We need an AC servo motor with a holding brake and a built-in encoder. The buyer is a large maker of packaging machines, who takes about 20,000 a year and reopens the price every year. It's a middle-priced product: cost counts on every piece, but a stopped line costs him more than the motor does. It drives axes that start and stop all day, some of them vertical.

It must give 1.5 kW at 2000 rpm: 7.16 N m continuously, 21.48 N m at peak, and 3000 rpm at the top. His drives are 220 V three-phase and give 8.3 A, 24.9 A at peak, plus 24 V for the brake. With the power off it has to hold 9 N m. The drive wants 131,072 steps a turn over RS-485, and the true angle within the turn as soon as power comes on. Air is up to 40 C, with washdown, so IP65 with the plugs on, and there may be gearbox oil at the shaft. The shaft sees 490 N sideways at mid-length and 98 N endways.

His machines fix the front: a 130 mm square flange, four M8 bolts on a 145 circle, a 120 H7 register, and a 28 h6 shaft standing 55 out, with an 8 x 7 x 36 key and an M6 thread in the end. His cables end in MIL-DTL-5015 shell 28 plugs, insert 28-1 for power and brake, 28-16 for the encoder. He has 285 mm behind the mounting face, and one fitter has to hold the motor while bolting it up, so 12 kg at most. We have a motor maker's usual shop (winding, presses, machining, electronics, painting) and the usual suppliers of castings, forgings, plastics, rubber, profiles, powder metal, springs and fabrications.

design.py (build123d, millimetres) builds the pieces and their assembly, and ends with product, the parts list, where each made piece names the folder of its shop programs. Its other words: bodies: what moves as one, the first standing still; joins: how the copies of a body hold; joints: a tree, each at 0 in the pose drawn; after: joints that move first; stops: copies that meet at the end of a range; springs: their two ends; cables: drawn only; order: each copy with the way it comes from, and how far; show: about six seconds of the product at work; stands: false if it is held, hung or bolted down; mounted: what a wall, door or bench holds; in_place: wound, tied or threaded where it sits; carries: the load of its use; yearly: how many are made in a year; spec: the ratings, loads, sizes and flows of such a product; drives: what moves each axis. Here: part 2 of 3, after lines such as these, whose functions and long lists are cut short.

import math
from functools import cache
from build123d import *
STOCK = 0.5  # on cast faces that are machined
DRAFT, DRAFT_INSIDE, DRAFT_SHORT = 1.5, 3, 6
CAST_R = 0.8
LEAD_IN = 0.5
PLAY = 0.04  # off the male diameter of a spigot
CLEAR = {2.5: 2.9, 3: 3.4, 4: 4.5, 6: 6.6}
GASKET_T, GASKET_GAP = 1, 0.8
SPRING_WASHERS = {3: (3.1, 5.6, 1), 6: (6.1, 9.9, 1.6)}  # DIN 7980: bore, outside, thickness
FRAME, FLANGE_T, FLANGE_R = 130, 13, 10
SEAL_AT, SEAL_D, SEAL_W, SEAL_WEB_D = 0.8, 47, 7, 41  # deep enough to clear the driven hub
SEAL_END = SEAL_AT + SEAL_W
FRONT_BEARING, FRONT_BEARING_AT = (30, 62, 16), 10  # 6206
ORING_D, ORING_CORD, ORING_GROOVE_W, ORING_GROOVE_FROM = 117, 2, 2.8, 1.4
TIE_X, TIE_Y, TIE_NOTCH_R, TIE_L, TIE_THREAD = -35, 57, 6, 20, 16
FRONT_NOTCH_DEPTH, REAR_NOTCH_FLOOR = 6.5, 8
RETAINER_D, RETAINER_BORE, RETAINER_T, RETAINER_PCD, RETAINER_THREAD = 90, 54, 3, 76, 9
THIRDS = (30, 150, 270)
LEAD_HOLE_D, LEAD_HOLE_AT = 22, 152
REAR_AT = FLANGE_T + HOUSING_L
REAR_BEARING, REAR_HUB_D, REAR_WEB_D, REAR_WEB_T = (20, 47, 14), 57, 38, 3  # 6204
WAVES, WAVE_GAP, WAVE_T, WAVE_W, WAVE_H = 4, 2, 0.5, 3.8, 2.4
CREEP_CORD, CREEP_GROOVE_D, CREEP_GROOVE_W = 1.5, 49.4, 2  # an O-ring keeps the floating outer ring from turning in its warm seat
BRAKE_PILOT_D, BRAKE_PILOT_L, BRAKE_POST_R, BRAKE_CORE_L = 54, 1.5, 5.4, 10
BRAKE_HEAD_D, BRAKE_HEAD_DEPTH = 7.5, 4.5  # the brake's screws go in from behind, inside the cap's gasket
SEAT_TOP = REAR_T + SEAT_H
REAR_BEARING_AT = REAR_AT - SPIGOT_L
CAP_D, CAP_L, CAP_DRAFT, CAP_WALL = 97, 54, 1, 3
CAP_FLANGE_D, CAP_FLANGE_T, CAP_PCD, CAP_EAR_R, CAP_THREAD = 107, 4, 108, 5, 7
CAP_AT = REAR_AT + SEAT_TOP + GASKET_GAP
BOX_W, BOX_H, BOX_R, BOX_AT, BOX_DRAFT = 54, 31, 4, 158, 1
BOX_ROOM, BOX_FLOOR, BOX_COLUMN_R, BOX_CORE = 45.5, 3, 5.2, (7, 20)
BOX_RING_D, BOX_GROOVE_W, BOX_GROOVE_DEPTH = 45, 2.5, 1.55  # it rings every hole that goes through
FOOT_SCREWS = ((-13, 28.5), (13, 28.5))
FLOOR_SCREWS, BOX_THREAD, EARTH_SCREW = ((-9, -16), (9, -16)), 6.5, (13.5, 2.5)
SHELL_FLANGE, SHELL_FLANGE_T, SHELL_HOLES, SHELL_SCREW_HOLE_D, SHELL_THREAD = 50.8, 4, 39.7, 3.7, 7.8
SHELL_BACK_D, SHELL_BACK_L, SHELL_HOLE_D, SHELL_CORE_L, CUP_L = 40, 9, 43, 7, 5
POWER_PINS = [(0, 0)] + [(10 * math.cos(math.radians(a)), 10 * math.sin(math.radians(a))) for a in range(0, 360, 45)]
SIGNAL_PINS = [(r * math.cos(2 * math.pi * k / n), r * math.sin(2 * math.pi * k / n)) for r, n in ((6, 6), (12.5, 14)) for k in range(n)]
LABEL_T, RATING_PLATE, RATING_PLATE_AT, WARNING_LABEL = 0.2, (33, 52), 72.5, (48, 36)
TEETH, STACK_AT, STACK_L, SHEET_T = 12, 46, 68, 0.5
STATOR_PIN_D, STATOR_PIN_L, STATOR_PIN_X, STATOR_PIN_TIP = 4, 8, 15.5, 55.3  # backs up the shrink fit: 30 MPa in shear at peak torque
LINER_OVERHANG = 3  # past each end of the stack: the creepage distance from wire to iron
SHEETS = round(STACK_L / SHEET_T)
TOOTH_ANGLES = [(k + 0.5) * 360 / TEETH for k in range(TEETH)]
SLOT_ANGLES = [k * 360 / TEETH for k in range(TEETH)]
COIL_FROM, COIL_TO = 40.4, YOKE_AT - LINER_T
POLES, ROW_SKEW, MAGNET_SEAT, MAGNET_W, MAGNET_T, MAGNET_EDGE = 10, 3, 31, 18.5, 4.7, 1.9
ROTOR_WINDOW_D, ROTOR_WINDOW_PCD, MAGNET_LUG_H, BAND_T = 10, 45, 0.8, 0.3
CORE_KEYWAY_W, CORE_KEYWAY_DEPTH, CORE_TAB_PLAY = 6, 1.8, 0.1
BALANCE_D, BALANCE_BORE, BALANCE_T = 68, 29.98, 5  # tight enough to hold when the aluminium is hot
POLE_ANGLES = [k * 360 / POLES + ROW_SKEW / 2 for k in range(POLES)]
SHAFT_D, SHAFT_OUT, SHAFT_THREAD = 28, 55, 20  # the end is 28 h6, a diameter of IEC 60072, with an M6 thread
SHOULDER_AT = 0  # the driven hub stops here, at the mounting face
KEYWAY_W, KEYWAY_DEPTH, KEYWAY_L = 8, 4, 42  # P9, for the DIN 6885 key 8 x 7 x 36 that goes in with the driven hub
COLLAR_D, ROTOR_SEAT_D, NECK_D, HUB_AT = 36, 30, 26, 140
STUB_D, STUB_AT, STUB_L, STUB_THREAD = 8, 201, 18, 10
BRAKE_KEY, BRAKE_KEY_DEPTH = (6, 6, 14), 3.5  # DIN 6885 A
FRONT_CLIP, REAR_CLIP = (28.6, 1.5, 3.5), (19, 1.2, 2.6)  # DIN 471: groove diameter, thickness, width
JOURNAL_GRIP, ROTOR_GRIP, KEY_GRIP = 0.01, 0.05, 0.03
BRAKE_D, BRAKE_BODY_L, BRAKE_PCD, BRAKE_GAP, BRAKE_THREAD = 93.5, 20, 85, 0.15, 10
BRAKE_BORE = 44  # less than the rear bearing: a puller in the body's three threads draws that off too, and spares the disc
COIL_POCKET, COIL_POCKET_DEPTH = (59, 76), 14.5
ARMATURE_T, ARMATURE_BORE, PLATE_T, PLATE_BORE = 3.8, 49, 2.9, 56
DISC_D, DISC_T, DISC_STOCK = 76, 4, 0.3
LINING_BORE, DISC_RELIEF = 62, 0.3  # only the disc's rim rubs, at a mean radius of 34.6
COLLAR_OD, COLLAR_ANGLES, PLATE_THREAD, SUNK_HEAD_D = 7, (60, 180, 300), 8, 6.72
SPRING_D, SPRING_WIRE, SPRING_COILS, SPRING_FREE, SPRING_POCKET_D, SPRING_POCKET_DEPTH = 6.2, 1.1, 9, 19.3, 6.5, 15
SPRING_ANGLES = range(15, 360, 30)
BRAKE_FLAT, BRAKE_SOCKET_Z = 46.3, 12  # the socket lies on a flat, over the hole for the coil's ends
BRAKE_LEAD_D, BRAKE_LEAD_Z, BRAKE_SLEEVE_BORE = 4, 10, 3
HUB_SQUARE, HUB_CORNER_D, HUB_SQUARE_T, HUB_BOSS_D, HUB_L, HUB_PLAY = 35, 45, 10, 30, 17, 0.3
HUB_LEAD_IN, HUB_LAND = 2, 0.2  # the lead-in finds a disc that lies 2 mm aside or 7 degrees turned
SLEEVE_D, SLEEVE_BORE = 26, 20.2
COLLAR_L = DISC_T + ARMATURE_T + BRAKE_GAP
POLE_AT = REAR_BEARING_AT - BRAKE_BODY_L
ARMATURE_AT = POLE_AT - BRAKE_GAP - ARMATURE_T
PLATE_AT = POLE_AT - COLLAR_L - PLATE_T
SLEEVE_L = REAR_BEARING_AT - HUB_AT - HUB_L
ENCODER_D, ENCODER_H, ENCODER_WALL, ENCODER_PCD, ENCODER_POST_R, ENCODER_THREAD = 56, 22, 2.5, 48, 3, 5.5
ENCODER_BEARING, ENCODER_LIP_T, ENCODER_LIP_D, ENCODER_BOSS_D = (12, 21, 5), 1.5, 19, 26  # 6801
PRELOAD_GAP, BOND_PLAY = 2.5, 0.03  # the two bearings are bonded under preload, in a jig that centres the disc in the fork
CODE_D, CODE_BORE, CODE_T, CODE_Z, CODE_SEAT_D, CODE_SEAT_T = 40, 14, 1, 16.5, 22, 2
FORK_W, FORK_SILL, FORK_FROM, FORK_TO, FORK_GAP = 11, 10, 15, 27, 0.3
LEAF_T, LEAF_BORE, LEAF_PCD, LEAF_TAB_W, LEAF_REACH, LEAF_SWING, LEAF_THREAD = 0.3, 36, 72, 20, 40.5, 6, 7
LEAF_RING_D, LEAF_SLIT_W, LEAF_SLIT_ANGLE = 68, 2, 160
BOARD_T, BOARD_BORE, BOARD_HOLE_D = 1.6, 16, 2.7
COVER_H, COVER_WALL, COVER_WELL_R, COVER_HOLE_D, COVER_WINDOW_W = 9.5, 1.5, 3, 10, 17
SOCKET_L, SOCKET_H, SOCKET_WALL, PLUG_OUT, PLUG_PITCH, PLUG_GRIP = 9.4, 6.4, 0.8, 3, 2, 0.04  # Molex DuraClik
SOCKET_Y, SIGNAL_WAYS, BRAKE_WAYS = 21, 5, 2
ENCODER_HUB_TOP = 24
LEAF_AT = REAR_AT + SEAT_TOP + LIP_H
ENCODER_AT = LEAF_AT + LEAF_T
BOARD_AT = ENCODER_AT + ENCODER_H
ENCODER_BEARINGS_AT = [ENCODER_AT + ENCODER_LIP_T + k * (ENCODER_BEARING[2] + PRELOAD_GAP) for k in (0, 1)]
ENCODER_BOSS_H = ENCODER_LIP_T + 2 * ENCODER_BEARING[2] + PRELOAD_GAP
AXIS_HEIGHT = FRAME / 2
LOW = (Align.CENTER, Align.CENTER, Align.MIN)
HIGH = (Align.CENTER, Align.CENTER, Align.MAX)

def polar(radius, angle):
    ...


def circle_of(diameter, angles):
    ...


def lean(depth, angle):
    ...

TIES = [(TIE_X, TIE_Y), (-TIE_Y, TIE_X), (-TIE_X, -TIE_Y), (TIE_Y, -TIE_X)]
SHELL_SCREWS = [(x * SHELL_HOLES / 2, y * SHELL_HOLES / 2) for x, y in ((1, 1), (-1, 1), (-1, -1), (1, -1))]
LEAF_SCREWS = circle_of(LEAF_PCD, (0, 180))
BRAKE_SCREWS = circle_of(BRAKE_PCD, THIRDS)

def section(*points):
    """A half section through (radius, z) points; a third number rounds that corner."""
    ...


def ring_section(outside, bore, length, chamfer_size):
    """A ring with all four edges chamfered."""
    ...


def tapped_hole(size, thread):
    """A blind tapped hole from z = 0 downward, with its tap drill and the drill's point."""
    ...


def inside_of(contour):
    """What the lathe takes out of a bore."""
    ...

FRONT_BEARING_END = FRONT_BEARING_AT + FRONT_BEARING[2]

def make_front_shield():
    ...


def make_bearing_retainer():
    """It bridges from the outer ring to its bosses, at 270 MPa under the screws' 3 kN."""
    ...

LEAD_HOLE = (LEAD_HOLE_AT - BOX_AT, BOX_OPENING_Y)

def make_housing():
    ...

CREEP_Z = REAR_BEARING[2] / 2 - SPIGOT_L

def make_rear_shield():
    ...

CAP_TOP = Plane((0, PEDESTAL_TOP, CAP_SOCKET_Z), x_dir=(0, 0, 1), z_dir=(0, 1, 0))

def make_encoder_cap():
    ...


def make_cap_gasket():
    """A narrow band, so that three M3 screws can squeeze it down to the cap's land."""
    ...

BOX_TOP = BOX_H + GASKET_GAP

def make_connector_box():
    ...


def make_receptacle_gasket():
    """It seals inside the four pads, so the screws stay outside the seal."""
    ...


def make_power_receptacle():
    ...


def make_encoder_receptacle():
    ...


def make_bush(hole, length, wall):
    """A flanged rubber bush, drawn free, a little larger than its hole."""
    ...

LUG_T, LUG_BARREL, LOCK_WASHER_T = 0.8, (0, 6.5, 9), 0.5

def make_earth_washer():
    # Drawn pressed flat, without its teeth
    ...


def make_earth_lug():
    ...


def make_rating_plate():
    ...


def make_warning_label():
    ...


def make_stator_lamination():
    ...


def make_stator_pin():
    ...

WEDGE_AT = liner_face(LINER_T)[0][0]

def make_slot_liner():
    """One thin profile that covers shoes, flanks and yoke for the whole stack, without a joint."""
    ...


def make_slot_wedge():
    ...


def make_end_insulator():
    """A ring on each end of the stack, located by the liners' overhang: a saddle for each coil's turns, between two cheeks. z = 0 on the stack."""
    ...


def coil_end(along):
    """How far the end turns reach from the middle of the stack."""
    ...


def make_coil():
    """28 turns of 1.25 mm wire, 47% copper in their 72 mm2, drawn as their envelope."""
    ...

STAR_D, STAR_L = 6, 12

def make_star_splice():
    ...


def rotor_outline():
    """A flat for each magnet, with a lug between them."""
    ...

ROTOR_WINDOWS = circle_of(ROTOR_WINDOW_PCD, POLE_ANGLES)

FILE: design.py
@cache
def make_rotor_lamination():
    """The poles stand half the skew off the tab, so that the second row is the same sheet turned over."""
    with BuildPart() as sheet:
        with BuildSketch():
            Polygon(*rotor_outline(), align=None)
            Circle(ROTOR_SEAT_D / 2, mode=Mode.SUBTRACT)
            with Locations((0, CORE_KEYWAY_DEPTH - CORE_TAB_PLAY - ROTOR_SEAT_D / 2)):
                Rectangle(CORE_KEYWAY_W - CORE_TAB_PLAY, CORE_KEYWAY_DEPTH, align=(Align.CENTER, Align.MAX))
            with Locations(ROTOR_WINDOWS):
                Circle(ROTOR_WINDOW_D / 2, mode=Mode.SUBTRACT)
        extrude(amount=SHEET_T)
    return sheet.part


@cache
def make_magnet():
    foot, edge = (MAGNET_SEAT, MAGNET_W / 2), (MAGNET_SEAT + MAGNET_EDGE, MAGNET_W / 2)
    with BuildPart() as magnet:
        with BuildSketch():
            with BuildLine():
                Polyline(edge, foot, (foot[0], -foot[1]), (edge[0], -edge[1]))
                ThreePointArc((edge[0], -edge[1]), (MAGNET_SEAT + MAGNET_T, 0), edge)
            make_face()
        extrude(amount=STACK_L / 2 - 0.2, dir=(0, 0, 1))
    return magnet.part


@cache
def make_magnet_band():
    with BuildPart() as band:
        Cylinder(MAGNET_SEAT + MAGNET_T + BAND_T, STACK_L, align=LOW)
        Hole(MAGNET_SEAT + MAGNET_T)
    return band.part


@cache
def make_balance_ring():
    with BuildPart() as ring:
        revolve(ring_section(BALANCE_D, BALANCE_BORE, BALANCE_T, LEAD_IN), Axis.Z)
    return ring.part


# ---------------------------------------------------------------- Shaft: z = 0 at the mounting face
COLLAR_END = STACK_AT - BALANCE_T
ROTOR_SEAT_END = STACK_AT + STACK_L + BALANCE_T + 1
SHAFT_END = STUB_AT + STUB_L
FRONT_CLIP_AT, REAR_CLIP_AT = FRONT_BEARING_AT - FRONT_CLIP[1], REAR_BEARING_AT + REAR_BEARING[2]
KEYWAY_END = KEYWAY_L - SHAFT_OUT
CORE_KEYWAY_END = ROTOR_SEAT_END + 6
BRAKE_KEY_AT = HUB_AT + HUB_L - 1 - BRAKE_KEY[2] / 2
# Diameter and the stations between which it runs
SHAFT_SEATS = {
    "output": (SHAFT_D - 0.01, -SHAFT_OUT, SHOULDER_AT),
    "front journal": (FRONT_BEARING[0] + JOURNAL_GRIP, SHOULDER_AT, FRONT_BEARING_END),
    "rotor seat": (ROTOR_SEAT_D + ROTOR_GRIP, COLLAR_END, ROTOR_SEAT_END),
    "rear journal": (REAR_BEARING[0] + JOURNAL_GRIP, HUB_AT, STUB_AT),
    "encoder stub": (STUB_D - 0.02, STUB_AT, SHAFT_END)}
# Bottom diameter, station, width: two circlip grooves, and a relief at each ground shoulder
SHAFT_GROOVES = [
    (SHAFT_D - 0.6, SHOULDER_AT - 1.5, 1.5), (FRONT_CLIP[0], FRONT_CLIP_AT - 0.1, FRONT_CLIP[1] + 0.1), (FRONT_BEARING[0] - 0.6, FRONT_BEARING_END - 2, 2),
    (ROTOR_SEAT_D - 0.6, COLLAR_END, 1.5), (REAR_BEARING[0] - 0.6, HUB_AT, 1.5), (REAR_CLIP[0], REAR_CLIP_AT, REAR_CLIP[1] + 0.1), (STUB_D - 0.6, STUB_AT, 1.5)]


def shaft_contour(stock=0.0):
    """The turned outline from tip to tail, with grinding stock on the seats."""
    out, front, rotor, rear, stub = (seat[0] / 2 + stock for seat in SHAFT_SEATS.values())
    collar, neck, c = COLLAR_D / 2, NECK_D / 2, LEAD_IN
    return [
        (out - 1, -SHAFT_OUT), (out, 1 - SHAFT_OUT), (out, SHOULDER_AT), (front - 0.3, SHOULDER_AT), (front, SHOULDER_AT + 1), (front, FRONT_BEARING_END),
        (collar - c, FRONT_BEARING_END), (collar, FRONT_BEARING_END + c), (collar, COLLAR_END - c), (collar - c, COLLAR_END),
        (rotor, COLLAR_END), (rotor, ROTOR_SEAT_END), (neck, ROTOR_SEAT_END + 5), (neck, HUB_AT - c), (neck - c, HUB_AT),
        (rear, HUB_AT), (rear, STUB_AT - 1), (rear - c, STUB_AT), (stub, STUB_AT), (stub, SHAFT_END - c), (stub - c, SHAFT_END)]


@cache
def make_shaft():
    with BuildPart() as shaft:
        revolve(inside_of(shaft_contour()), Axis.Z)
        for bottom, z, width in SHAFT_GROOVES:
            revolve(section((bottom / 2, z), (bottom / 2 + 2, z), (bottom / 2 + 2, z + width), (bottom / 2, z + width)), Axis.Z, mode=Mode.SUBTRACT)
        # All three keyways face -y; the output one is open at the tip, the core's runs out on the neck
        with BuildSketch(Plane.XZ.offset(SHAFT_D / 2 - KEYWAY_DEPTH)), Locations((0, -SHAFT_OUT)):
            SlotOverall(2 * KEYWAY_L, KEYWAY_W - KEY_GRIP, rotation=90)
        extrude(amount=KEYWAY_DEPTH, mode=Mode.SUBTRACT)
        with BuildSketch(Plane.XZ.offset(ROTOR_SEAT_D / 2 - CORE_KEYWAY_DEPTH)):
            SlotCenterPoint((0, (STACK_AT + CORE_KEYWAY_END) / 2), (0, STACK_AT), CORE_KEYWAY_W)
        extrude(amount=2 * CORE_KEYWAY_DEPTH, mode=Mode.SUBTRACT)
        with BuildSketch(Plane.XZ.offset(REAR_BEARING[0] / 2 - BRAKE_KEY_DEPTH)), Locations((0, BRAKE_KEY_AT)):
            SlotOverall(BRAKE_KEY[2], BRAKE_KEY[0] - KEY_GRIP, rotation=90)
        extrude(amount=BRAKE_KEY[1], mode=Mode.SUBTRACT)
        with Locations((0, 0, -SHAFT_OUT)):
            add(tapped_hole(6, SHAFT_THREAD), rotation=(180, 0, 0), mode=Mode.SUBTRACT)
        with Locations((0, 0, SHAFT_END)):
            add(tapped_hole(4, STUB_THREAD), mode=Mode.SUBTRACT)
    return shaft.part


@cache
def make_brake_key():
    width, height, length = BRAKE_KEY
    with BuildPart() as key:
        with BuildSketch(Plane.XZ):
            SlotOverall(length, width, rotation=90)
        extrude(amount=height)
    return key.part


@cache
def make_circlip(groove, thickness, width):
    r = groove / 2
    with BuildPart() as clip:
        with BuildSketch():
            with Locations((0, -width / 5)):
                Circle(r + width * 0.8)
            with Locations((-3, r + 2.2), (3, r + 2.2)):
                Circle(2.2)
                Circle(0.9, mode=Mode.SUBTRACT)
            Circle(r, mode=Mode.SUBTRACT)
            Rectangle(2, groove, align=(Align.CENTER, Align.MIN), mode=Mode.SUBTRACT)
        extrude(amount=thickness)
    return clip.part


def ball_set(bore, outside):
    """Radius of a bearing's pitch circle and of its balls."""
    return (bore + outside) / 4, 0.15 * (outside - bore)


@cache
def make_inner_ring(bore, outside, width):
    pitch, ball = ball_set(bore, outside)
    with BuildPart() as ring:
        revolve(ring_section(2 * (pitch - 0.6 * ball), bore, width, 0.3), Axis.Z)
        with Locations((0, 0, width / 2)):
            Torus(pitch, ball + 0.03, mode=Mode.SUBTRACT)
    return ring.part


@cache
def make_outer_ring(bore, outside, width):
    """With the envelope of its balls, and the two seals, which lie below the ring's faces."""
    pitch, ball = ball_set(bore, outside)
    with BuildPart() as ring:
        revolve(ring_section(outside, 2 * (pitch + 0.7 * ball), width, 0.3), Axis.Z)
        with BuildSketch(Plane.XY.offset(0.4), Plane.XY.offset(width - 0.8)):
            Circle(pitch + ball)
            Circle(pitch - 0.6 * ball + 0.05, mode=Mode.SUBTRACT)
        extrude(amount=0.4)
        with Locations((0, 0, width / 2)):
            Torus(pitch, ball)
    return ring.part


@cache
def make_oil_seal():
    """z = 0 on its closed back. The lip, with its garter spring, is drawn free, 0.2 inside the shaft."""
    r, lip = SEAL_D / 2 + 0.1, FRONT_BEARING[0] / 2 - 0.2
    with BuildPart() as seal:
        revolve(section(
            (lip + 0.7, 0), (r - 0.5, 0), (r, 0.5), (r, SEAL_W - 0.5), (r - 0.5, SEAL_W), (r - 2, SEAL_W), (r - 2, 2), (lip + 2.5, 2),
            (lip + 2.5, SEAL_W - 1), (lip + 1, SEAL_W - 1), (lip, SEAL_W - 2.2), (lip + 0.7, 2.5)), Axis.Z)
        with Locations((0, 0, SEAL_W - 2.4)):
            Torus(lip + 2.7, 0.9)
    return seal.part


@cache
def make_oring(bore, cord=ORING_CORD):
    with BuildPart() as ring:
        Torus((bore + cord) / 2, cord / 2)
    return ring.part


@cache
def make_wave_washer():
    """3.8 high when free, and drawn only 0.2 into each seat."""
    rise, outside = (WAVE_H - WAVE_T) / 2, REAR_BEARING[1] / 2 - 0.3
    edges = [Edge.make_spline([(*polar(r, a), rise * math.cos(math.radians(WAVES * a)) - WAVE_T / 2) for a in range(0, 360, 15)], periodic=True)
             for r in (outside - WAVE_W, outside)]
    with BuildPart() as washer:
        add(Solid.extrude(Face.make_surface_from_curves(*edges), (0, 0, WAVE_T)))
    return washer.part


# ---------------------------------------------------------------- Brake
BRAKE_RECESS_DEPTH = BRAKE_PILOT_L + 0.3
BRAKE_RECESS_CONTOUR = [
    (BRAKE_PILOT_D / 2 + LEAD_IN, BRAKE_BODY_L), (BRAKE_PILOT_D / 2, BRAKE_BODY_L - LEAD_IN), (BRAKE_PILOT_D / 2, BRAKE_BODY_L - BRAKE_RECESS_DEPTH),
    (BRAKE_BORE / 2 - 0.5, BRAKE_BODY_L - BRAKE_RECESS_DEPTH)]
BRAKE_LEAD = Plane((0, BRAKE_FLAT, BRAKE_LEAD_Z), z_dir=(0, 1, 0))


def brake_outline():
    """Round, with a flat on top for the socket."""
    with BuildSketch() as outline:
        Circle(BRAKE_D / 2)
        with Locations((0, BRAKE_FLAT)):
            Rectangle(BRAKE_D, 2, align=(Align.CENTER, Align.MIN), mode=Mode.SUBTRACT)
    return outline.sketch


@cache
def make_brake_body():
    """The magnet's iron; z = 0 on its pole faces."""
    with BuildPart() as body:
        extrude(brake_outline(), BRAKE_BODY_L)
        Hole(BRAKE_BORE / 2)
        with BuildSketch():
            Circle(COIL_POCKET[1] / 2)
            Circle(COIL_POCKET[0] / 2, mode=Mode.SUBTRACT)
        extrude(amount=COIL_POCKET_DEPTH, mode=Mode.SUBTRACT)
        revolve(inside_of(BRAKE_RECESS_CONTOUR), Axis.Z, mode=Mode.SUBTRACT)
        with Locations(circle_of(BRAKE_PCD, SPRING_ANGLES)):
            Hole(SPRING_POCKET_D / 2, SPRING_POCKET_DEPTH)
        with Locations(circle_of(BRAKE_PCD, COLLAR_ANGLES)):
            add(tapped_hole(3, PLATE_THREAD), rotation=(180, 0, 0), mode=Mode.SUBTRACT)
        with Locations((0, 0, BRAKE_BODY_L)), Locations(BRAKE_SCREWS):
            add(tapped_hole(4, BRAKE_THREAD), mode=Mode.SUBTRACT)
        with Locations(BRAKE_LEAD):
            Hole(BRAKE_LEAD_D / 2, BRAKE_FLAT - COIL_POCKET[1] / 2 + 1)
    return body.part


@cache
def make_brake_coil():
    with BuildPart() as coil:
        revolve(ring_section(COIL_POCKET[1] - 0.2, COIL_POCKET[0] + 0.2, COIL_POCKET_DEPTH - 0.5, LEAD_IN), Axis.Z)
    return coil.part


@cache
def make_brake_lead_sleeve():
    """It lines the hole through which the coil's ends rise to the socket."""
    with BuildPart() as sleeve:
        Cylinder((BRAKE_LEAD_D - PLAY) / 2, BRAKE_FLAT - COIL_POCKET[1] / 2, align=HIGH)
        Hole(BRAKE_SLEEVE_BORE / 2)
    return sleeve.part


@cache
def make_armature():
    """The collars stand in its three notches."""
    with BuildPart() as armature:
        with BuildSketch() as outline:
            Circle(BRAKE_D / 2)
            with PolarLocations(BRAKE_PCD / 2 + 5, 3, start_angle=COLLAR_ANGLES[0]):
                SlotCenterToCenter(10, COLLAR_OD + 0.3, mode=Mode.SUBTRACT)
            fillet([v for v in outline.vertices() if math.hypot(v.X, v.Y) > BRAKE_D / 2 - 0.01 and abs(v.Y) > 0.01], 2)
            Circle(ARMATURE_BORE / 2, mode=Mode.SUBTRACT)
        extrude(amount=ARMATURE_T)
    return armature.part


@cache
def make_brake_plate():
    with BuildPart() as plate:
        Cylinder(BRAKE_D / 2, PLATE_T, align=LOW)
        Hole(PLATE_BORE / 2)
        with Locations(Plane.XY.rotated((0, 180, 0))), Locations([(-x, y) for x, y in circle_of(BRAKE_PCD, COLLAR_ANGLES)]):
            CounterSinkHole(CLEAR[3] / 2, SUNK_HEAD_D / 2, counter_sink_angle=90)
    return plate.part


@cache
def make_brake_collar():
    with BuildPart() as collar:
        Cylinder(COLLAR_OD / 2, COLLAR_L, align=LOW)
        chamfer(collar.edges().filter_by(GeomType.CIRCLE), 0.3)
        Hole(CLEAR[3] / 2)
    return collar.part


@cache
def make_brake_spring():
    """The coil's envelope at its fitted length."""
    with BuildPart() as spring:
        Cylinder(SPRING_D / 2, SPRING_POCKET_DEPTH + BRAKE_GAP, align=LOW)
        Hole(SPRING_D / 2 - SPRING_WIRE)
    return spring.part


def hub_outline(play=0.0):
    """A square with turned corners, one of which points at the key."""
    with BuildSketch() as outline:
        Rectangle(HUB_SQUARE + play, HUB_SQUARE + play, rotation=45)
        Circle(HUB_CORNER_D / 2 + play, mode=Mode.INTERSECT)
    return outline.sketch


def disc_relief(face, way):
    """The recess in one side of the friction disc; way points out of that face."""
    floor, top = face - way * DISC_RELIEF, face + way * DISC_STOCK
    with BuildPart() as recess:
        revolve(inside_of([(LINING_BORE / 2 - DISC_RELIEF, floor), (LINING_BORE / 2 + DISC_STOCK, top)]), Axis.Z)
    return recess.part


@cache
def friction_disc_moulding():
    with BuildPart() as moulding:
        with BuildSketch(Plane.XY.offset(-DISC_STOCK)):
            Circle(DISC_D / 2)
            add(hub_outline(HUB_PLAY), mode=Mode.SUBTRACT)
        extrude(amount=DISC_T + 2 * DISC_STOCK, taper=1)
        add([disc_relief(0, -1), disc_relief(DISC_T, 1)], mode=Mode.SUBTRACT)
    return moulding.part


@cache
def make_friction_disc():
    """Faced on both sides, since its thickness sets the gap."""
    with BuildPart() as disc:
        add(friction_disc_moulding())
        split(bisect_by=Plane.XY)
        split(bisect_by=Plane.XY.offset(DISC_T), keep=Keep.BOTTOM)
    return disc.part


def hub_bore(stock=0.0):
    with BuildSketch() as bore:
        Circle((REAR_BEARING[0] + PLAY) / 2 - stock)
        Rectangle(BRAKE_KEY[0] + PLAY, REAR_BEARING[0] / 2 + 2.8, align=(Align.CENTER, Align.MAX))
    return bore.sketch


def hub_nose(stock=0.0):
    """The lead-in on the square's rear end; a narrow land round its foot spares the punch's edge."""
    with BuildPart() as nose:
        with BuildSketch(Plane.XY.offset(HUB_L - HUB_LEAD_IN)):
            offset(hub_outline(), -HUB_LAND)
        extrude(amount=HUB_LEAD_IN + stock, taper=45)
    return nose.part


@cache
def make_brake_hub():
    with BuildPart() as hub:
        Cylinder(HUB_BOSS_D / 2, HUB_L - HUB_SQUARE_T, align=LOW)
        extrude(Pos(0, 0, HUB_L - HUB_SQUARE_T) * hub_outline(), HUB_SQUARE_T - HUB_LEAD_IN)
        add(hub_nose())
        extrude(hub_bore(), HUB_L, mode=Mode.SUBTRACT)
    return hub.part


@cache
def make_spacer_sleeve():
    with BuildPart() as sleeve:
        revolve(ring_section(SLEEVE_D, SLEEVE_BORE, SLEEVE_L, 0.3), Axis.Z)
    return sleeve.part


# ---------------------------------------------------------------- Encoder: z = 0 on the body's front face
ENCODER_POSTS = circle_of(ENCODER_PCD, THIRDS)
ENCODER_SEAT_R = (ENCODER_BEARING[1] + BOND_PLAY) / 2
ENCODER_SEAT_CONTOUR = [
    (ENCODER_SEAT_R + 0.3, ENCODER_BOSS_H), (ENCODER_SEAT_R, ENCODER_BOSS_H - 0.3), (ENCODER_SEAT_R, ENCODER_LIP_T),
    (ENCODER_LIP_D / 2, ENCODER_LIP_T), (ENCODER_LIP_D / 2, 0)]
ENCODER_HUB_FOOT = STUB_AT - ENCODER_AT
ENCODER_HUB_BORE_END = SHAFT_END - ENCODER_AT + 1


@cache
def encoder_body_casting():
    """Die cast, parted at its front face."""
    r, top, seat = ENCODER_D / 2, ENCODER_H + STOCK, ENCODER_BEARING[1] / 2 - STOCK / 2
    with BuildPart() as casting:
        revolve(section(
            (ENCODER_LIP_D / 2 - STOCK - 0.3, -STOCK), (r, -STOCK), (r - lean(top, 1.1), top), (r - ENCODER_WALL, top),
            (r - ENCODER_WALL - lean(top, 2.3), ENCODER_WALL, CAST_R), (ENCODER_BOSS_D / 2 + 0.5, ENCODER_WALL, CAST_R), (ENCODER_BOSS_D / 2, ENCODER_BOSS_H),
            (seat, ENCODER_BOSS_H), (seat - lean(ENCODER_BOSS_H, 2.6), ENCODER_LIP_T + STOCK), (ENCODER_LIP_D / 2 - STOCK, ENCODER_LIP_T + STOCK)), Axis.Z)
        with BuildSketch(Plane.XY.offset(1)), Locations(ENCODER_POSTS):
            Circle(ENCODER_POST_R + 0.7)
        extrude(amount=top - 1, taper=2.2)
        # A gap in the rim for the optical fork
        with BuildSketch(Plane.XY.offset(FORK_SILL + STOCK)), Locations((-r, 0)):
            Rectangle(12, FORK_W + 0.2)
        extrude(amount=ENCODER_H, taper=-DRAFT_INSIDE, mode=Mode.SUBTRACT)
    return casting.part


@cache
def make_encoder_body():
    with BuildPart() as body:
        add(encoder_body_casting())
        split(bisect_by=Plane.XY)
        split(bisect_by=Plane.XY.offset(ENCODER_H), keep=Keep.BOTTOM)
        revolve(inside_of(ENCODER_SEAT_CONTOUR), Axis.Z, mode=Mode.SUBTRACT)
        with Locations((-ENCODER_D / 2, 0, FORK_SILL)):
            Box(12, FORK_W + 0.2, STOCK, align=LOW, mode=Mode.SUBTRACT)
        with Locations(ENCODER_POSTS):
            add(tapped_hole(2.5, ENCODER_THREAD), rotation=(180, 0, 0), mode=Mode.SUBTRACT)
            with Locations((0, 0, ENCODER_H)):
                add(tapped_hole(2.5, ENCODER_THREAD + 0.5), mode=Mode.SUBTRACT)
    return body.part


def encoder_hub_contour():
    journal, neck, seat = (ENCODER_BEARING[0] - BOND_PLAY) / 2, (CODE_BORE - PLAY) / 2, CODE_SEAT_D / 2
    return [
        (journal - 0.3, ENCODER_HUB_FOOT), (journal, ENCODER_HUB_FOOT + 0.3), (journal, ENCODER_BOSS_H), (neck, ENCODER_BOSS_H), (neck, CODE_Z - CODE_SEAT_T),
        (seat, CODE_Z - CODE_SEAT_T), (seat, CODE_Z), (neck, CODE_Z), (neck, ENCODER_HUB_TOP - LEAD_IN), (neck - LEAD_IN, ENCODER_HUB_TOP)]


@cache
def make_encoder_hub():
    with BuildPart() as hub:
        revolve(inside_of(encoder_hub_contour()), Axis.Z)
        Hole(CLEAR[4] / 2)
        revolve(inside_of([(STUB_D / 2 + 0.3, ENCODER_HUB_FOOT), (STUB_D / 2, ENCODER_HUB_FOOT + 0.3), (STUB_D / 2, ENCODER_HUB_BORE_END + 1)]), Axis.Z, mode=Mode.SUBTRACT)
    return hub.part


@cache
def make_code_disc():
    with BuildPart() as disc:
        Cylinder(CODE_D / 2, CODE_T, align=LOW)
        Hole(CODE_BORE / 2)
    return disc.part


@cache
def make_optical_fork():
    with BuildPart() as fork:
        with Locations((-FORK_FROM, 0, FORK_SILL)):
            Box(FORK_TO - FORK_FROM, FORK_W, ENCODER_H - FORK_SILL, align=(Align.MAX, Align.CENTER, Align.MIN))
        with Locations((0, 0, CODE_Z - FORK_GAP)):
            Cylinder(CODE_D / 2 + 1, CODE_T + 2 * FORK_GAP, align=LOW, mode=Mode.SUBTRACT)
    return fork.part


@cache
def make_encoder_spring():
    """A ring, tied to the body at top and bottom and to the shield at the sides: stiff in turning, soft along the axis.

    It sits unbent, and takes up 0.4 of end float at 55 MPa. The slots only take up the screws' places:
    the encoder goes on at any angle, and its offset to the poles is measured and stored on its board.
    """
    with BuildPart() as leaf:
        with BuildSketch() as outline:
            Circle(LEAF_RING_D / 2)
            RectangleRounded(2 * LEAF_REACH, LEAF_TAB_W, 5)
            fillet([v for v in outline.vertices() if abs(math.hypot(v.X, v.Y) - LEAF_RING_D / 2) < 0.01 and abs(v.Y) > 1], 2)
            Circle(LEAF_BORE / 2, mode=Mode.SUBTRACT)
            with Locations(ENCODER_POSTS):
                Circle(CLEAR[2.5] / 2, mode=Mode.SUBTRACT)
            slit = Edge.make_circle((ENCODER_D + LEAF_SLIT_W) / 2, start_angle=-LEAF_SLIT_ANGLE / 2, end_angle=LEAF_SLIT_ANGLE / 2)
            for angle in (0, 180):
                SlotArc(slit, LEAF_SLIT_W, rotation=angle, mode=Mode.SUBTRACT)
                SlotArc(Edge.make_circle(LEAF_PCD / 2, start_angle=-LEAF_SWING, end_angle=LEAF_SWING), CLEAR[3], rotation=angle, mode=Mode.SUBTRACT)
        extrude(amount=LEAF_T)
    return leaf.part


@cache
def make_encoder_board():
    with BuildPart() as board:
        Cylinder(ENCODER_D / 2, BOARD_T, align=LOW)
        Hole(BOARD_BORE / 2)
        with Locations(ENCODER_POSTS):
            Hole(BOARD_HOLE_D / 2)
    return board.part


def cover_outline(inset):
    """The cover's wall: round, with a well at each screw."""
    with BuildSketch() as outline:
        Circle(ENCODER_D / 2 - inset)
        for angle in THIRDS:
            with Locations(polar(ENCODER_PCD / 2 + 4, angle)):
                SlotCenterToCenter(8, 2 * (COVER_WELL_R + inset), rotation=angle, mode=Mode.SUBTRACT)
    return outline.sketch


def cover_room():
    """The core's shape inside the cover, with the plug's window."""
    with BuildPart() as room:
        extrude(cover_outline(COVER_WALL), COVER_H - COVER_WALL, taper=1)
        with BuildSketch(), Locations((0, ENCODER_D / 2 - 2)):
            Rectangle(COVER_WINDOW_W, 8)
        extrude(amount=SOCKET_H + 0.6, taper=DRAFT_INSIDE)
    return room.part


@cache
def make_encoder_cover():
    with BuildPart() as cover:
        extrude(cover_outline(0), COVER_H, taper=1)
        with BuildSketch():
            Circle(ENCODER_D / 2)
        extrude(amount=COVER_WALL, taper=1)
        add(cover_room(), mode=Mode.SUBTRACT)
        Hole(COVER_HOLE_D / 2)
        with Locations(ENCODER_POSTS):
            Hole(CLEAR[2.5] / 2)
    return cover.part


# ---------------------------------------------------------------- Plugs
def plug_size(ways):
    return (ways + 2) * PLUG_PITCH - 2 * SOCKET_WALL, SOCKET_L - 2, SOCKET_H - 2 * SOCKET_WALL


@cache
def make_socket(ways):
    """Side entry, open toward +y, with a slot for the plug's key."""
    width, depth, height = plug_size(ways)
    with BuildPart() as socket:
        Box(width + 2 * SOCKET_WALL, SOCKET_L, SOCKET_H, align=LOW)
        with Locations((0, SOCKET_L / 2, SOCKET_WALL)):
            Box(width, depth, height, align=(Align.CENTER, Align.MAX, Align.MIN), mode=Mode.SUBTRACT)
            Box(3, depth, SOCKET_H, align=(Align.CENTER, Align.MAX, Align.MIN), mode=Mode.SUBTRACT)
    return socket.part


@cache
def make_plug(ways):
    width, depth, height = plug_size(ways)
    with BuildPart() as plug:
        with Locations((0, SOCKET_L / 2 - depth, SOCKET_WALL)):
            Box(width + PLUG_GRIP, depth + PLUG_OUT, height, align=(Align.CENTER, Align.MIN, Align.MIN))
            Box(2.8, depth + PLUG_OUT, height + SOCKET_WALL, align=(Align.CENTER, Align.MIN, Align.MIN))
    return plug.part


# ---------------------------------------------------------------- Screws
CAP_HEADS = {2.5: (4.5, 2), 3: (5.5, 2.5), 4: (7, 3), 6: (10, 5)}  # head diameter, key


@cache
def make_screw(size, length, head="cap"):
    """ISO 4762 cap, ISO 7380 button or ISO 10642 countersunk screw; z = 0 under the head, or on top of a countersunk one."""
    r, (across, key) = size / 2, CAP_HEADS[size]
    crown = {
        "cap": [(r, 0), (across / 2, 0), (across / 2, size * 0.9), (across * 0.45, size)],
        "button": [(r, 0), (size * 0.95, 0), (size * 0.95, size * 0.1), (size * 0.75, size * 0.35), (size * 0.4, size * 0.55)],
        "sunk": [(r, r - SUNK_HEAD_D / 2), (SUNK_HEAD_D / 2, 0)]}[head]
    with BuildPart() as screw:
        revolve(inside_of([(r * 0.8, -length), (r, r * 0.2 - length), *crown]), Axis.Z)
        with BuildSketch(Plane.XY.offset(crown[-1][1])):
            RegularPolygon(key / 2 * (1 if head == "cap" else 0.75), 6, major_radius=False)
        extrude(amount=-size * (0.55 if head == "cap" else 0.35), mode=Mode.SUBTRACT)
    return screw.part


@cache
def make_spring_washer(size):
    """A split ring, as it lies pressed flat."""
    bore, outside, thickness = SPRING_WASHERS[size]
    with BuildPart() as washer:
        with BuildSketch():
            Circle(outside / 2)
            Circle(bore / 2, mode=Mode.SUBTRACT)
            Rectangle(thickness / 3, outside, align=(Align.CENTER, Align.MIN), mode=Mode.SUBTRACT)
        extrude(amount=thickness)
    return washer.part


# ---------------------------------------------------------------- Places
MOTOR = Location(Plane((0, 0, AXIS_HEIGHT), x_dir=(0, 1, 0), z_dir=(1, 0, 0)))
FLIP = Rot(180, 0, 0)


def at(station, xy=(0, 0), turn=0):
    """A place on the motor's axis, or beside it."""
    return MOTOR * Location((*xy, station), (0, 0, turn))


ON_HOUSING = Location((BOX_AT, 0, FRAME))
POWER_SOCKET = ON_HOUSING * Pos(0, 0, BOX_TOP)
SIGNAL_SOCKET = at(CAP_AT) * Location(CAP_TOP) * Pos(0, 0, GASKET_GAP)
BRAKE_SOCKET = at(POLE_AT) * Location(Plane((0, BRAKE_FLAT, BRAKE_SOCKET_Z), x_dir=(-1, 0, 0), z_dir=(0, 1, 0)))
BOARD_SOCKET = at(BOARD_AT + BOARD_T, (0, SOCKET_Y))
UNDER = Pos(0, 0, -(GASKET_GAP + GASKET_T) / 2)  # a gasket is drawn free, into both faces of its joint
STACK_MIDDLE = STACK_AT + STACK_L / 2
ORING_Z = ORING_GROOVE_FROM + ORING_GROOVE_W / 2
STAR_R = (COIL_FROM + COIL_TO) / 2

STAR = at(STACK_MIDDLE + coil_end(STAR_R), turn=TOOTH_ANGLES[9]) * Pos(STAR_R, 0, 0) * Rot(0, -180 / TEETH, 0) * Pos(0, STAR_L / 2, STAR_D / 2) * Rot(90, 0, 0)

if __name__ == "__main__":
    assembly = Compound(children=[
        at(0) * make_front_shield(),  # Front shield-1
        at(FLANGE_T) * make_housing(),  # Housing-1
        at(REAR_AT) * make_rear_shield(),  # Rear shield-1
        at(CAP_AT) * make_encoder_cap(),  # Encoder cap-1
        at(CAP_AT) * UNDER * make_cap_gasket(),  # Cap gasket-1
        ON_HOUSING * make_connector_box(),  # Connector box-1
        ON_HOUSING * Pos(0, 0, BOX_GROOVE_DEPTH / 2) * make_oring(BOX_RING_D),  # Box O-ring-1
        POWER_SOCKET * make_power_receptacle(),  # Power receptacle-1
        SIGNAL_SOCKET * make_encoder_receptacle(),  # Encoder receptacle-1
        *[place * UNDER * make_receptacle_gasket() for place in (POWER_SOCKET, SIGNAL_SOCKET)],  # Receptacle gasket
        *[place * Pos(*xy, SHELL_FLANGE_T) * make_spring_washer(3) for place in (POWER_SOCKET, SIGNAL_SOCKET) for xy in SHELL_SCREWS],  # Receptacle washer
        *[place * Pos(*xy, SHELL_FLANGE_T + SPRING_WASHERS[3][2]) * make_screw(3, 12) for place in (POWER_SOCKET, SIGNAL_SOCKET) for xy in SHELL_SCREWS],  # Receptacle screw
        *[at(CAP_AT + CAP_FLANGE_T, xy) * make_screw(3, 10) for xy in circle_of(CAP_PCD, THIRDS)],  # Cap screw
        *[ON_HOUSING * Pos(*xy, BOX_FLOOR) * make_screw(4, 8) for xy in FOOT_SCREWS + FLOOR_SCREWS],  # Box screw
        *[at(FRONT_NOTCH_DEPTH, xy) * FLIP * make_screw(6, TIE_L) for xy in TIES],  # Tie screw
        *[at(REAR_AT + REAR_NOTCH_FLOOR + SPRING_WASHERS[6][2], xy) * make_screw(6, TIE_L) for xy in TIES],  # Tie screw
        *[at(REAR_AT + REAR_NOTCH_FLOOR, xy) * make_spring_washer(6) for xy in TIES],  # Tie washer
        Location((RATING_PLATE_AT, 0, FRAME)) * make_rating_plate(),  # Rating plate-1
        at(CAP_AT + CAP_L) * make_warning_label(),  # Warning label-1
        ON_HOUSING * Pos(*LEAD_HOLE) * make_bush(LEAD_HOLE_D, 7, 1.5),  # Lead bush-1
        ON_HOUSING * Pos(*EARTH_SCREW) * make_earth_lug(),  # Earth lug-1
        ON_HOUSING * Pos(*EARTH_SCREW, LUG_T) * make_earth_washer(),  # Earth washer-1
        ON_HOUSING * Pos(*EARTH_SCREW, LUG_T + LOCK_WASHER_T) * make_screw(4, 6),  # Earth screw-1
        *[at(station) * make_oring(ORING_D) for station in (FLANGE_T + ORING_Z, REAR_AT - ORING_Z)],  # Shield O-ring
        at(SEAL_END) * FLIP * make_oil_seal(),  # Oil seal-1
        at(FRONT_BEARING_AT) * make_outer_ring(*FRONT_BEARING),  # Front bearing outer ring-1
        at(FRONT_BEARING_AT) * make_inner_ring(*FRONT_BEARING),  # Front bearing inner ring-1
        at(FRONT_BEARING_END) * make_bearing_retainer(),  # Bearing retainer-1
        *[at(FRONT_BEARING_END + RETAINER_T, xy) * make_screw(4, 10) for xy in circle_of(RETAINER_PCD, THIRDS)],  # Retainer screw
        at(REAR_BEARING_AT) * make_outer_ring(*REAR_BEARING),  # Rear bearing outer ring-1
        at(REAR_BEARING_AT) * make_inner_ring(*REAR_BEARING),  # Rear bearing inner ring-1
        at(REAR_AT + CREEP_Z) * make_oring(REAR_BEARING[1], CREEP_CORD),  # Bearing O-ring-1
        at(REAR_CLIP_AT + WAVE_GAP / 2) * make_wave_washer(),  # Wave washer-1
        *[at(STACK_AT + k * SHEET_T) * make_stator_lamination() for k in range(SHEETS)],  # Stator lamination
        Location((RATING_PLATE_AT, STATOR_PIN_X, AXIS_HEIGHT + STATOR_PIN_TIP)) * make_stator_pin(),  # Stator pin-1
        *[at(STACK_AT - LINER_OVERHANG, turn=angle) * make_slot_liner() for angle in SLOT_ANGLES],  # Slot liner
        at(STACK_AT, turn=TOOTH_ANGLES[0]) * FLIP * make_end_insulator(),  # End insulator-1
        at(STACK_AT + STACK_L, turn=TOOTH_ANGLES[0]) * make_end_insulator(),  # End insulator-2
        *[at(STACK_MIDDLE, turn=angle) * make_coil() for angle in TOOTH_ANGLES],  # Coil
        *[at(STACK_MIDDLE, turn=angle) * Location(Plane.YZ.offset(WEDGE_AT)) * make_slot_wedge() for angle in SLOT_ANGLES],  # Slot wedge
        STAR * make_star_splice(),  # Star splice-1
        at(0) * make_shaft(),  # Shaft-1
        at(FRONT_CLIP_AT) * make_circlip(*FRONT_CLIP),  # Front circlip-1
        at(REAR_CLIP_AT) * make_circlip(*REAR_CLIP),  # Rear circlip-1
        *[at(station) * make_balance_ring() for station in (COLLAR_END, STACK_AT + STACK_L)],  # Balance ring
        *[at(STACK_AT + k * SHEET_T) * make_rotor_lamination() for k in range(SHEETS // 2)],  # Rotor lamination
        *[at(STACK_MIDDLE + (k + 1) * SHEET_T) * Rot(0, 180, 0) * make_rotor_lamination() for k in range(SHEETS // 2)],  # Rotor lamination
        *[at(STACK_AT + 0.1 + row * STACK_L / 2, turn=angle - row * ROW_SKEW) * make_magnet() for row in (0, 1) for angle in POLE_ANGLES],  # Magnet
        at(STACK_AT) * make_magnet_band(),  # Magnet band-1
        at(BRAKE_KEY_AT, (0, BRAKE_KEY_DEPTH - REAR_BEARING[0] / 2)) * make_brake_key(),  # Brake key-1
        at(HUB_AT) * make_brake_hub(),  # Brake hub-1
        at(HUB_AT + HUB_L) * make_spacer_sleeve(),  # Spacer sleeve-1
        at(POLE_AT) * make_brake_body(),  # Brake body-1
        at(POLE_AT + 0.5) * make_brake_coil(),  # Brake coil-1
        at(POLE_AT) * Location(BRAKE_LEAD) * make_brake_lead_sleeve(),  # Brake lead sleeve-1
        BRAKE_SOCKET * make_socket(BRAKE_WAYS),  # Brake socket-1
        BRAKE_SOCKET * make_plug(BRAKE_WAYS),  # Brake plug-1
        at(ARMATURE_AT) * make_armature(),  # Armature-1
        at(PLATE_AT + PLATE_T) * make_friction_disc(),  # Friction disc-1
        at(PLATE_AT) * make_brake_plate(),  # Brake plate-1
        *[at(POLE_AT - BRAKE_GAP, xy) * make_brake_spring() for xy in circle_of(BRAKE_PCD, SPRING_ANGLES)],  # Brake spring
        *[at(POLE_AT - COLLAR_L, xy) * make_brake_collar() for xy in circle_of(BRAKE_PCD, COLLAR_ANGLES)],  # Brake collar
        *[at(PLATE_AT, xy) * FLIP * make_screw(3, 16, "sunk") for xy in circle_of(BRAKE_PCD, COLLAR_ANGLES)],  # Plate screw
        *[at(REAR_AT + SEAT_TOP - BRAKE_HEAD_DEPTH, xy) * make_screw(4, 30) for xy in BRAKE_SCREWS],  # Brake screw
        at(LEAF_AT) * make_encoder_spring(),  # Encoder spring-1
        *[at(LEAF_AT, xy) * FLIP * make_screw(2.5, 5, "button") for xy in ENCODER_POSTS],  # Spring screw
        *[at(ENCODER_AT, xy) * make_screw(3, 6, "button") for xy in LEAF_SCREWS],  # Tab screw
        at(ENCODER_AT) * make_encoder_body(),  # Encoder body-1
        *[at(station) * make_outer_ring(*ENCODER_BEARING) for station in ENCODER_BEARINGS_AT],  # Encoder bearing outer ring
        *[at(station) * make_inner_ring(*ENCODER_BEARING) for station in ENCODER_BEARINGS_AT],  # Encoder bearing inner ring
        at(ENCODER_AT) * make_encoder_hub(),  # Encoder hub-1
        at(ENCODER_AT + ENCODER_HUB_TOP) * make_screw(4, 20),  # Hub screw-1
        at(ENCODER_AT + CODE_Z) * make_code_disc(),  # Code disc-1
        at(ENCODER_AT) * make_optical_fork(),  # Optical fork-1
        at(BOARD_AT) * make_encoder_board(),  # Encoder board-1
        BOARD_SOCKET * make_socket(SIGNAL_WAYS),  # Board socket-1
        BOARD_SOCKET * make_plug(SIGNAL_WAYS),  # Encoder plug-1
        at(BOARD_AT + BOARD_T) * make_encoder_cover(),  # Encoder cover-1
        *[at(BOARD_AT + BOARD_T + COVER_WALL, xy) * make_screw(2.5, 8) for xy in ENCODER_POSTS],  # Cover screw
    ])


# ---------------------------------------------------------------- Wiring
FORWARD, BACK, UP, DOWN = [-1, 0, 0], [1, 0, 0], [0, 0, 1], [0, 0, -1]


def point(place, *xyz):
    return [round(v, 2) for v in (place * Pos(*xyz)).position]


def around(station, radius, angle):
    return point(at(station), *polar(radius, angle))


def tangent(angle, way=1):
    return [0, *(round(way * v, 3) for v in polar(1, angle + 90))]


def wire(diameter, colour, *route):
    return {"d": diameter, "finish": colour + " plastic", "through": [["frame", *stop] for stop in route]}


def coil_tail(tooth, side=0, along=STAR_R):
    """Where a wire leaves a coil's rear end turns."""
    return point(at(STACK_MIDDLE + coil_end(along), turn=TOOTH_ANGLES[tooth]), along, 2 * side)


def link(a, b, radius=STAR_R):
    """From a coil to its neighbour."""
    way, between = 1 if b > a else -1, (TOOTH_ANGLES[a] + TOOTH_ANGLES[b]) / 2
    crest = (around(STACK_AT + STACK_L + 17, radius, between), tangent(between, way))
    return wire(1.6, "brown", (coil_tail(a, way, radius), BACK), crest, (coil_tail(b, -way, radius), FORWARD))


def jumper(a, b, radius, station):
    """From a coil to the one opposite, in an arc behind the end turns."""
    start = TOOTH_ANGLES[a]
    arc = [(around(station, radius, start + step), tangent(start + step)) for step in range(20, 161, 35)]
    return wire(1.6, "brown", (coil_tail(a, along=radius), BACK), *arc, (coil_tail(b, along=radius), FORWARD))


def power_cup(number):
    return point(POWER_SOCKET, *POWER_PINS[number], -SHELL_BACK_L - CUP_L)


def through_bush(dx, dy):
    return [(point(ON_HOUSING, LEAD_HOLE[0] + dx, LEAD_HOLE[1] + dy, z), DOWN) for z in (2, -7)]


def phase_lead(colour, cup, in_bush, tooth, *bends):
    return wire(2.4, colour, (power_cup(cup), DOWN), *through_bush(*in_bush), *bends, (coil_tail(tooth), FORWARD))


def plug_way(socket, way):
    """Where a lead leaves a plug; ways count from its middle."""
    return point(socket, way * PLUG_PITCH, SOCKET_L / 2 + PLUG_OUT, SOCKET_H / 2)


def brake_lead(colour, cup, side):
    """Along the brake's rim, and round into the plug, which a finger reaches while the rear shield is off."""
    aside = -9.5 - side * PLUG_PITCH / 2
    loop = [(point(BRAKE_SOCKET, x, y, SOCKET_H / 2), heading) for x, y, heading in
            ((aside, -4, BACK), (aside, 9, BACK), (-4.75, 13.7 + side * PLUG_PITCH / 2, [0, -1, 0]))]
    return wire(1.3, colour, (power_cup(cup), DOWN), *through_bush(5, 3 + side), *loop, (plug_way(BRAKE_SOCKET, side / 2), FORWARD))


def coil_wire(side):
    """An end of the brake's coil, sleeved and potted in its hole, up to the socket's tail."""
    ends = [point(at(POLE_AT + BRAKE_LEAD_Z), side * PLUG_PITCH / 2, y) for y in (COIL_POCKET[1] / 2 - 0.1, BRAKE_FLAT)]
    return wire(0.8, "brown", *[(end, UP) for end in ends])


def signal_lead(colour, cup, way):
    """With a loop behind the encoder, so that the receptacle can be lifted to reach the plug."""
    loop = [(point(at(BOARD_AT), way * PLUG_PITCH, y, z), heading) for y, z, heading in
            ((41, 15, [1, 0, -0.4]), (28, 23.5, DOWN), (20, 19, FORWARD), (28, 14.5, UP), (35, 10, FORWARD))]
    return wire(1.1, colour, (point(SIGNAL_SOCKET, *SIGNAL_PINS[cup], -SHELL_BACK_L - CUP_L), DOWN), *loop, (plug_way(BOARD_SOCKET, way), DOWN))


def star_lead(tooth, way, *bends):
    end = point(STAR, 0, 0, STAR_L if way > 0 else 0)
    return wire(1.6, "brown", (coil_tail(tooth), BACK), *bends, (end, tangent(TOOTH_ANGLES[9], way)))


# ---------------------------------------------------------------- Parts list
def made(folder, material, finish, **more):
    return {"folder": folder, "material": material, "finish": finish, **more}


def bought(name, material, finish, grams, **more):
    return {"bought": name, "material": material, "finish": finish, "grams": grams, **more}


def screws(name):
    return {"bought": name, "finish": "blackened steel"}


def copies(name, count, first=1):
    return [f"{name}-{k}" for k in range(first, first + count)]


def put(names, way, travel):
    return {"put": names if isinstance(names, list) else [names], "from": way, "travel": travel}


def radial(angle):
    return [0, *(round(v, 4) for v in polar(1, angle))]


BLACK, OLIVE = "#1b1b1d paint", "#3b3d22 paint"
STATOR_SHEETS, ROTOR_SHEETS = copies("Stator lamination", SHEETS), copies("Rotor lamination", SHEETS)
LINERS, COILS, WEDGES, MAGNETS = copies("Slot liner", TEETH), copies("Coil", TEETH), copies("Slot wedge", TEETH), copies("Magnet", 2 * POLES)
INSULATORS = copies("End insulator", 2)
BRAKE_SPRINGS = copies("Brake spring", len(SPRING_ANGLES))

product = {
    "name": "AC servo motor, 1.5 kW, 130 mm flange, with holding brake",
    "yearly": 20000,
    "pieces": {
        # Paint is masked off the fits, the metal joint faces, the screw seats and the earth lug's seat, so all outer metal is earthed.
        "Front shield": made("front_shield", "aluminium A380", BLACK),
        "Housing": made("housing", "aluminium 6063-T6", BLACK),
        "Rear shield": made("rear_shield", "aluminium A380", BLACK),
        "Encoder cap": made("encoder_cap", "aluminium A380", BLACK),
        "Connector box": made("connector_box", "aluminium A380", BLACK),
        "Cap gasket": made("cap_gasket", "rubber NBR", "black rubber"),
        "Receptacle gasket": made("receptacle_gasket", "rubber NBR", "black rubber"),
        "Rating plate": made("rating_plate", "PET", "#a9adb4 plastic"),
        "Warning label": made("warning_label", "PET", "white plastic"),
        "Bearing retainer": made("bearing_retainer", "structural steel S355", "zinc steel"),
        "Shaft": made("shaft", "steel C45", "steel"),
        # The strip for both laminations is bought coated with insulating bonding varnish
        "Stator lamination": made("stator_lamination", "electrical steel M400-50A", "steel"),
        "Rotor lamination": made("rotor_lamination", "electrical steel M400-50A", "steel"),
        "Slot liner": made("slot_liner", "PET", "white plastic"),
        "Slot wedge": made("slot_wedge", "PET", "white plastic"),
        "End insulator": made("end_insulator", "PBT-GF30 V0", "#e8e2cf plastic"),
        "Balance ring": made("balance_ring", "aluminium 6061-T6", "aluminium"),
        # Pressed from pure iron powder, for its permeability
        "Brake body": made("brake_body", "sintered steel", "blackened steel"),
        "Armature": made("armature", "steel DC01", "blackened steel"),
        "Brake plate": made("brake_plate", "steel DC01", "blackened steel"),
        "Friction disc": made("friction_disc", "bakelite", "#5a4632 plastic"),
        "Brake hub": made("brake_hub", "sintered steel", "steel"),
        "Brake collar": made("brake_collar", "free-cutting steel 11SMnPb30", "zinc steel"),
        "Brake spring": made("brake_spring", "spring steel", "steel"),
        "Spacer sleeve": made("spacer_sleeve", "mild steel S235", "steel"),
        "Encoder body": made("encoder_body", "aluminium A380", "aluminium"),
        "Encoder hub": made("encoder_hub", "stainless steel 303", "stainless steel"),
        "Encoder spring": made("encoder_spring", "stainless spring steel 301", "stainless steel", flexible=True),
        "Encoder board": made("encoder_board", "FR4", "green"),
        "Encoder cover": made("encoder_cover", "PBT-GF30 V0", "dark grey plastic"),
        # Only the wire and the tape are bought: coils and band are wound in place
        "Coil": bought("enamelled copper wire 1.25 mm, stator winding of 28 turns, 8.3 A", "copper", "copper", 58),
        "Magnet band": bought("glass fibre banding tape in epoxy", "glass fibre", "#c9c79a plastic", 9),
        "Magnet": bought("neodymium magnet segment N38SH, 18.5 x 4.7 x 33.8", "steel", "nickel", 17.7),
        "Star splice": bought("insulated crimp splice terminal, 6 mm2, 30 A", "copper", "white plastic", 2),
        "Brake coil": bought("brake solenoid coil 24 V 19 W, potted in epoxy", "copper", "copper", 130),
        "Power receptacle": bought("circular box receptacle connector, MIL-DTL-5015 shell 28, insert 28-1, 9 pins, 500 V 46 A", "aluminium", OLIVE, 75),
        "Encoder receptacle": bought("circular box receptacle connector, MIL-DTL-5015 shell 28, insert 28-16, 20 pins, 13 A", "aluminium", OLIVE, 75),
        "Lead bush": bought("rubber grommet for a 22 mm hole", "rubber", "black rubber", 1),
        "Stator pin": bought("parallel pin ISO 2338, 4 m6 x 8, stainless", "stainless steel 303", "stainless steel", 0.8),
        "Brake lead sleeve": bought("silicone insulating sleeving, bore 3, wall 0.5", "silicone", "white plastic", 0.1),
        "Earth lug": bought("earth ring terminal M4, 2.5 mm2", "copper", "tin", 1),
        "Earth washer": bought("serrated lock washer DIN 6798 A 4.3", "steel", "zinc steel", 0.2),
        "Board socket": bought("Molex DuraClik socket connector, 5 ways, side entry, 3 A, rated 125 C", "PA6-GF30", "#efe9d8 plastic", 0.7),
        "Encoder plug": bought("Molex DuraClik plug connector, 5 ways, keyed, 3 A, rated 125 C", "PBT-GF30", "white plastic", 0.5),
        "Brake socket": bought("Molex DuraClik socket connector, 2 ways, side entry, 3 A, rated 125 C", "PA6-GF30", "#efe9d8 plastic", 0.4),
        "Brake plug": bought("Molex DuraClik plug connector, 2 ways, keyed, 3 A, rated 125 C", "PBT-GF30", "white plastic", 0.3),
        # Against the 1024 track, the 992 track beats 32 times a turn and the 1023 track once: their phases give the angle at standstill
        "Code disc": bought("glass code disc, absolute, nonius tracks of 1024, 1023 and 992 lines, 40 x 14 x 1", "glass", "clear", 3),
        "Optical fork": bought("transmissive optical encoder sensor, sine and cosine of three nonius tracks, 5 V 25 mA, rated 125 C", "PPS-GF40", "black plastic", 2),
        "Front bearing outer ring": bought("ball bearing 6206-2RS, 30 x 62 x 16", "steel", "steel", 140),
        "Front bearing inner ring": bought("ball bearing 6206-2RS, 30 x 62 x 16", "steel", "steel", 60),
        "Rear bearing outer ring": bought("ball bearing 6204-2RS, 20 x 47 x 14", "steel", "steel", 72),
        "Rear bearing inner ring": bought("ball bearing 6204-2RS, 20 x 47 x 14", "steel", "steel", 34),
        "Encoder bearing outer ring": bought("ball bearing 6801-ZZ, 12 x 21 x 5", "steel", "steel", 4),
        "Encoder bearing inner ring": bought("ball bearing 6801-ZZ, 12 x 21 x 5", "steel", "steel", 2),
        "Wave washer": bought("wave spring washer for a 47 mm bearing seat, 130 N at 2 mm", "spring steel", "blackened steel", 2, flexible=True),
        "Front circlip": bought("circlip DIN 471 30 x 1.5", "spring steel", "blackened steel", 3.3, flexible=True),
        "Rear circlip": bought("circlip DIN 471 20 x 1.2", "spring steel", "blackened steel", 1.3, flexible=True),
        # Its lip faces outward, against a gearbox's oil and against water; it goes on over a fitting sleeve
        "Oil seal": bought("radial shaft lip seal DIN 3760, 30 x 47 x 7, NBR", "rubber NBR", "black rubber", 13),
        "Shield O-ring": {"bought": "ORING 117x2", "material": "rubber NBR"},
        "Box O-ring": {"bought": "ORING 45x2", "material": "rubber NBR"},
        "Bearing O-ring": {"bought": "ORING 47x1.5", "material": "rubber NBR"},
        "Brake key": bought("parallel key DIN 6885 A 6 x 6 x 14", "steel", "steel", 3.6),
        "Tie washer": bought("spring lock washer DIN 7980 6", "spring steel", "blackened steel", 0.6),
        "Receptacle washer": bought("spring lock washer DIN 7980 3", "spring steel", "blackened steel", 0.1),
        "Tie screw": screws("ISO4762 M6x20"),
        "Receptacle screw": screws("ISO4762 M3x12"),
        "Cap screw": screws("ISO4762 M3x10"),
        "Box screw": screws("ISO4762 M4x8"),
        "Earth screw": {"bought": "ISO4762 M4x6", "finish": "zinc steel"},
        "Retainer screw": screws("ISO4762 M4x10"),
        "Plate screw": screws("ISO10642 M3x16"),
        "Brake screw": screws("ISO4762 M4x30"),
        "Spring screw": screws("ISO7380 M2.5x5"),
        "Tab screw": screws("ISO7380 M3x6"),
        "Hub screw": screws("ISO4762 M4x20"),
        "Cover screw": screws("ISO4762 M2.5x8"),
    },
    "bodies": {
        "frame": ["Housing-1"],
        "rotor": ["Shaft-1", "Front circlip-1", "Rear circlip-1", "Front bearing inner ring-1", "Rear bearing inner ring-1",
                  *copies("Balance ring", 2), *ROTOR_SHEETS, *MAGNETS, "Magnet band-1", "Brake key-1", "Brake hub-1", "Friction disc-1", "Spacer sleeve-1",
                  "Encoder hub-1", "Hub screw-1", "Code disc-1", *copies("Encoder bearing inner ring", 2)],
        "armature": ["Armature-1"],
    },
    # Every screw but the earth screw goes in with a thread-locking compound, which no join lists
    "joins": [
        # The sheets of each core are baked together by their varnish
        *[[a, b, "glue"] for sheets in (STATOR_SHEETS, ROTOR_SHEETS) for a, b in zip(sheets, sheets[1:])],
        # The housing is heated to 150 C and shrunk over the stator, not pressed
        *[[sheet, "Housing-1", "press"] for sheet in STATOR_SHEETS],
        *[[sheet, "Shaft-1", "press"] for sheet in ROTOR_SHEETS],
        # Each coil is wound over the two end insulators; impregnating varnish bonds the rest
        *[[coil, insulator, "tie"] for coil in COILS for insulator in INSULATORS],
        *[[insulator, sheet, "glue"] for insulator, sheet in zip(INSULATORS, (STATOR_SHEETS[0], STATOR_SHEETS[-1]))],
        *[[liner, part, "glue"] for parts in (COILS, WEDGES) for liner, part in zip(LINERS, parts)],
        ["Star splice-1", COILS[9], "glue"],
        *[[magnet, ROTOR_SHEETS[SHEETS // 4 + k // POLES * SHEETS // 2], "glue"] for k, magnet in enumerate(MAGNETS)],
        *[["Magnet band-1", magnet, "glue"] for magnet in MAGNETS],
        *[[part, "Shaft-1", "press"] for part in ("Balance ring-1", "Balance ring-2", "Front bearing inner ring-1", "Rear bearing inner ring-1", "Brake key-1")],
        # The circlips are spread with pliers and spring into their grooves
        *[[clip, "Shaft-1", "snap"] for clip in ("Front circlip-1", "Rear circlip-1")],
        # Retaining compound keeps the located outer ring from creeping in its warm seat
        ["Front bearing outer ring-1", "Front shield-1", "glue"],
        ["Oil seal-1", "Front shield-1", "press"],
        ["Lead bush-1", "Housing-1", "press"],
        # Retaining compound seals the pin in its hole
        ["Stator pin-1", "Housing-1", "press"],
        # The epoxy that pots the brake's coil also fills the lead hole and beds the socket
        *[[part, "Brake body-1", "glue"] for part in ("Brake coil-1", "Brake lead sleeve-1", "Brake socket-1")],
        *[[ring, "Encoder body-1", "glue"] for ring in copies("Encoder bearing outer ring", 2)],
        *[[ring, "Encoder hub-1", "glue"] for ring in copies("Encoder bearing inner ring", 2)],
        ["Code disc-1", "Encoder hub-1", "glue"],
        ["Optical fork-1", "Encoder body-1", "glue"],
        *[[part, "Encoder board-1", "solder"] for part in ("Optical fork-1", "Board socket-1")],
        # The plugs hold by their latches and come off by hand
        ["Encoder plug-1", "Board socket-1", "press"],
        ["Brake plug-1", "Brake socket-1", "press"],
        ["Rating plate-1", "Housing-1", "glue"],
        ["Warning label-1", "Encoder cap-1", "glue"],
    ],
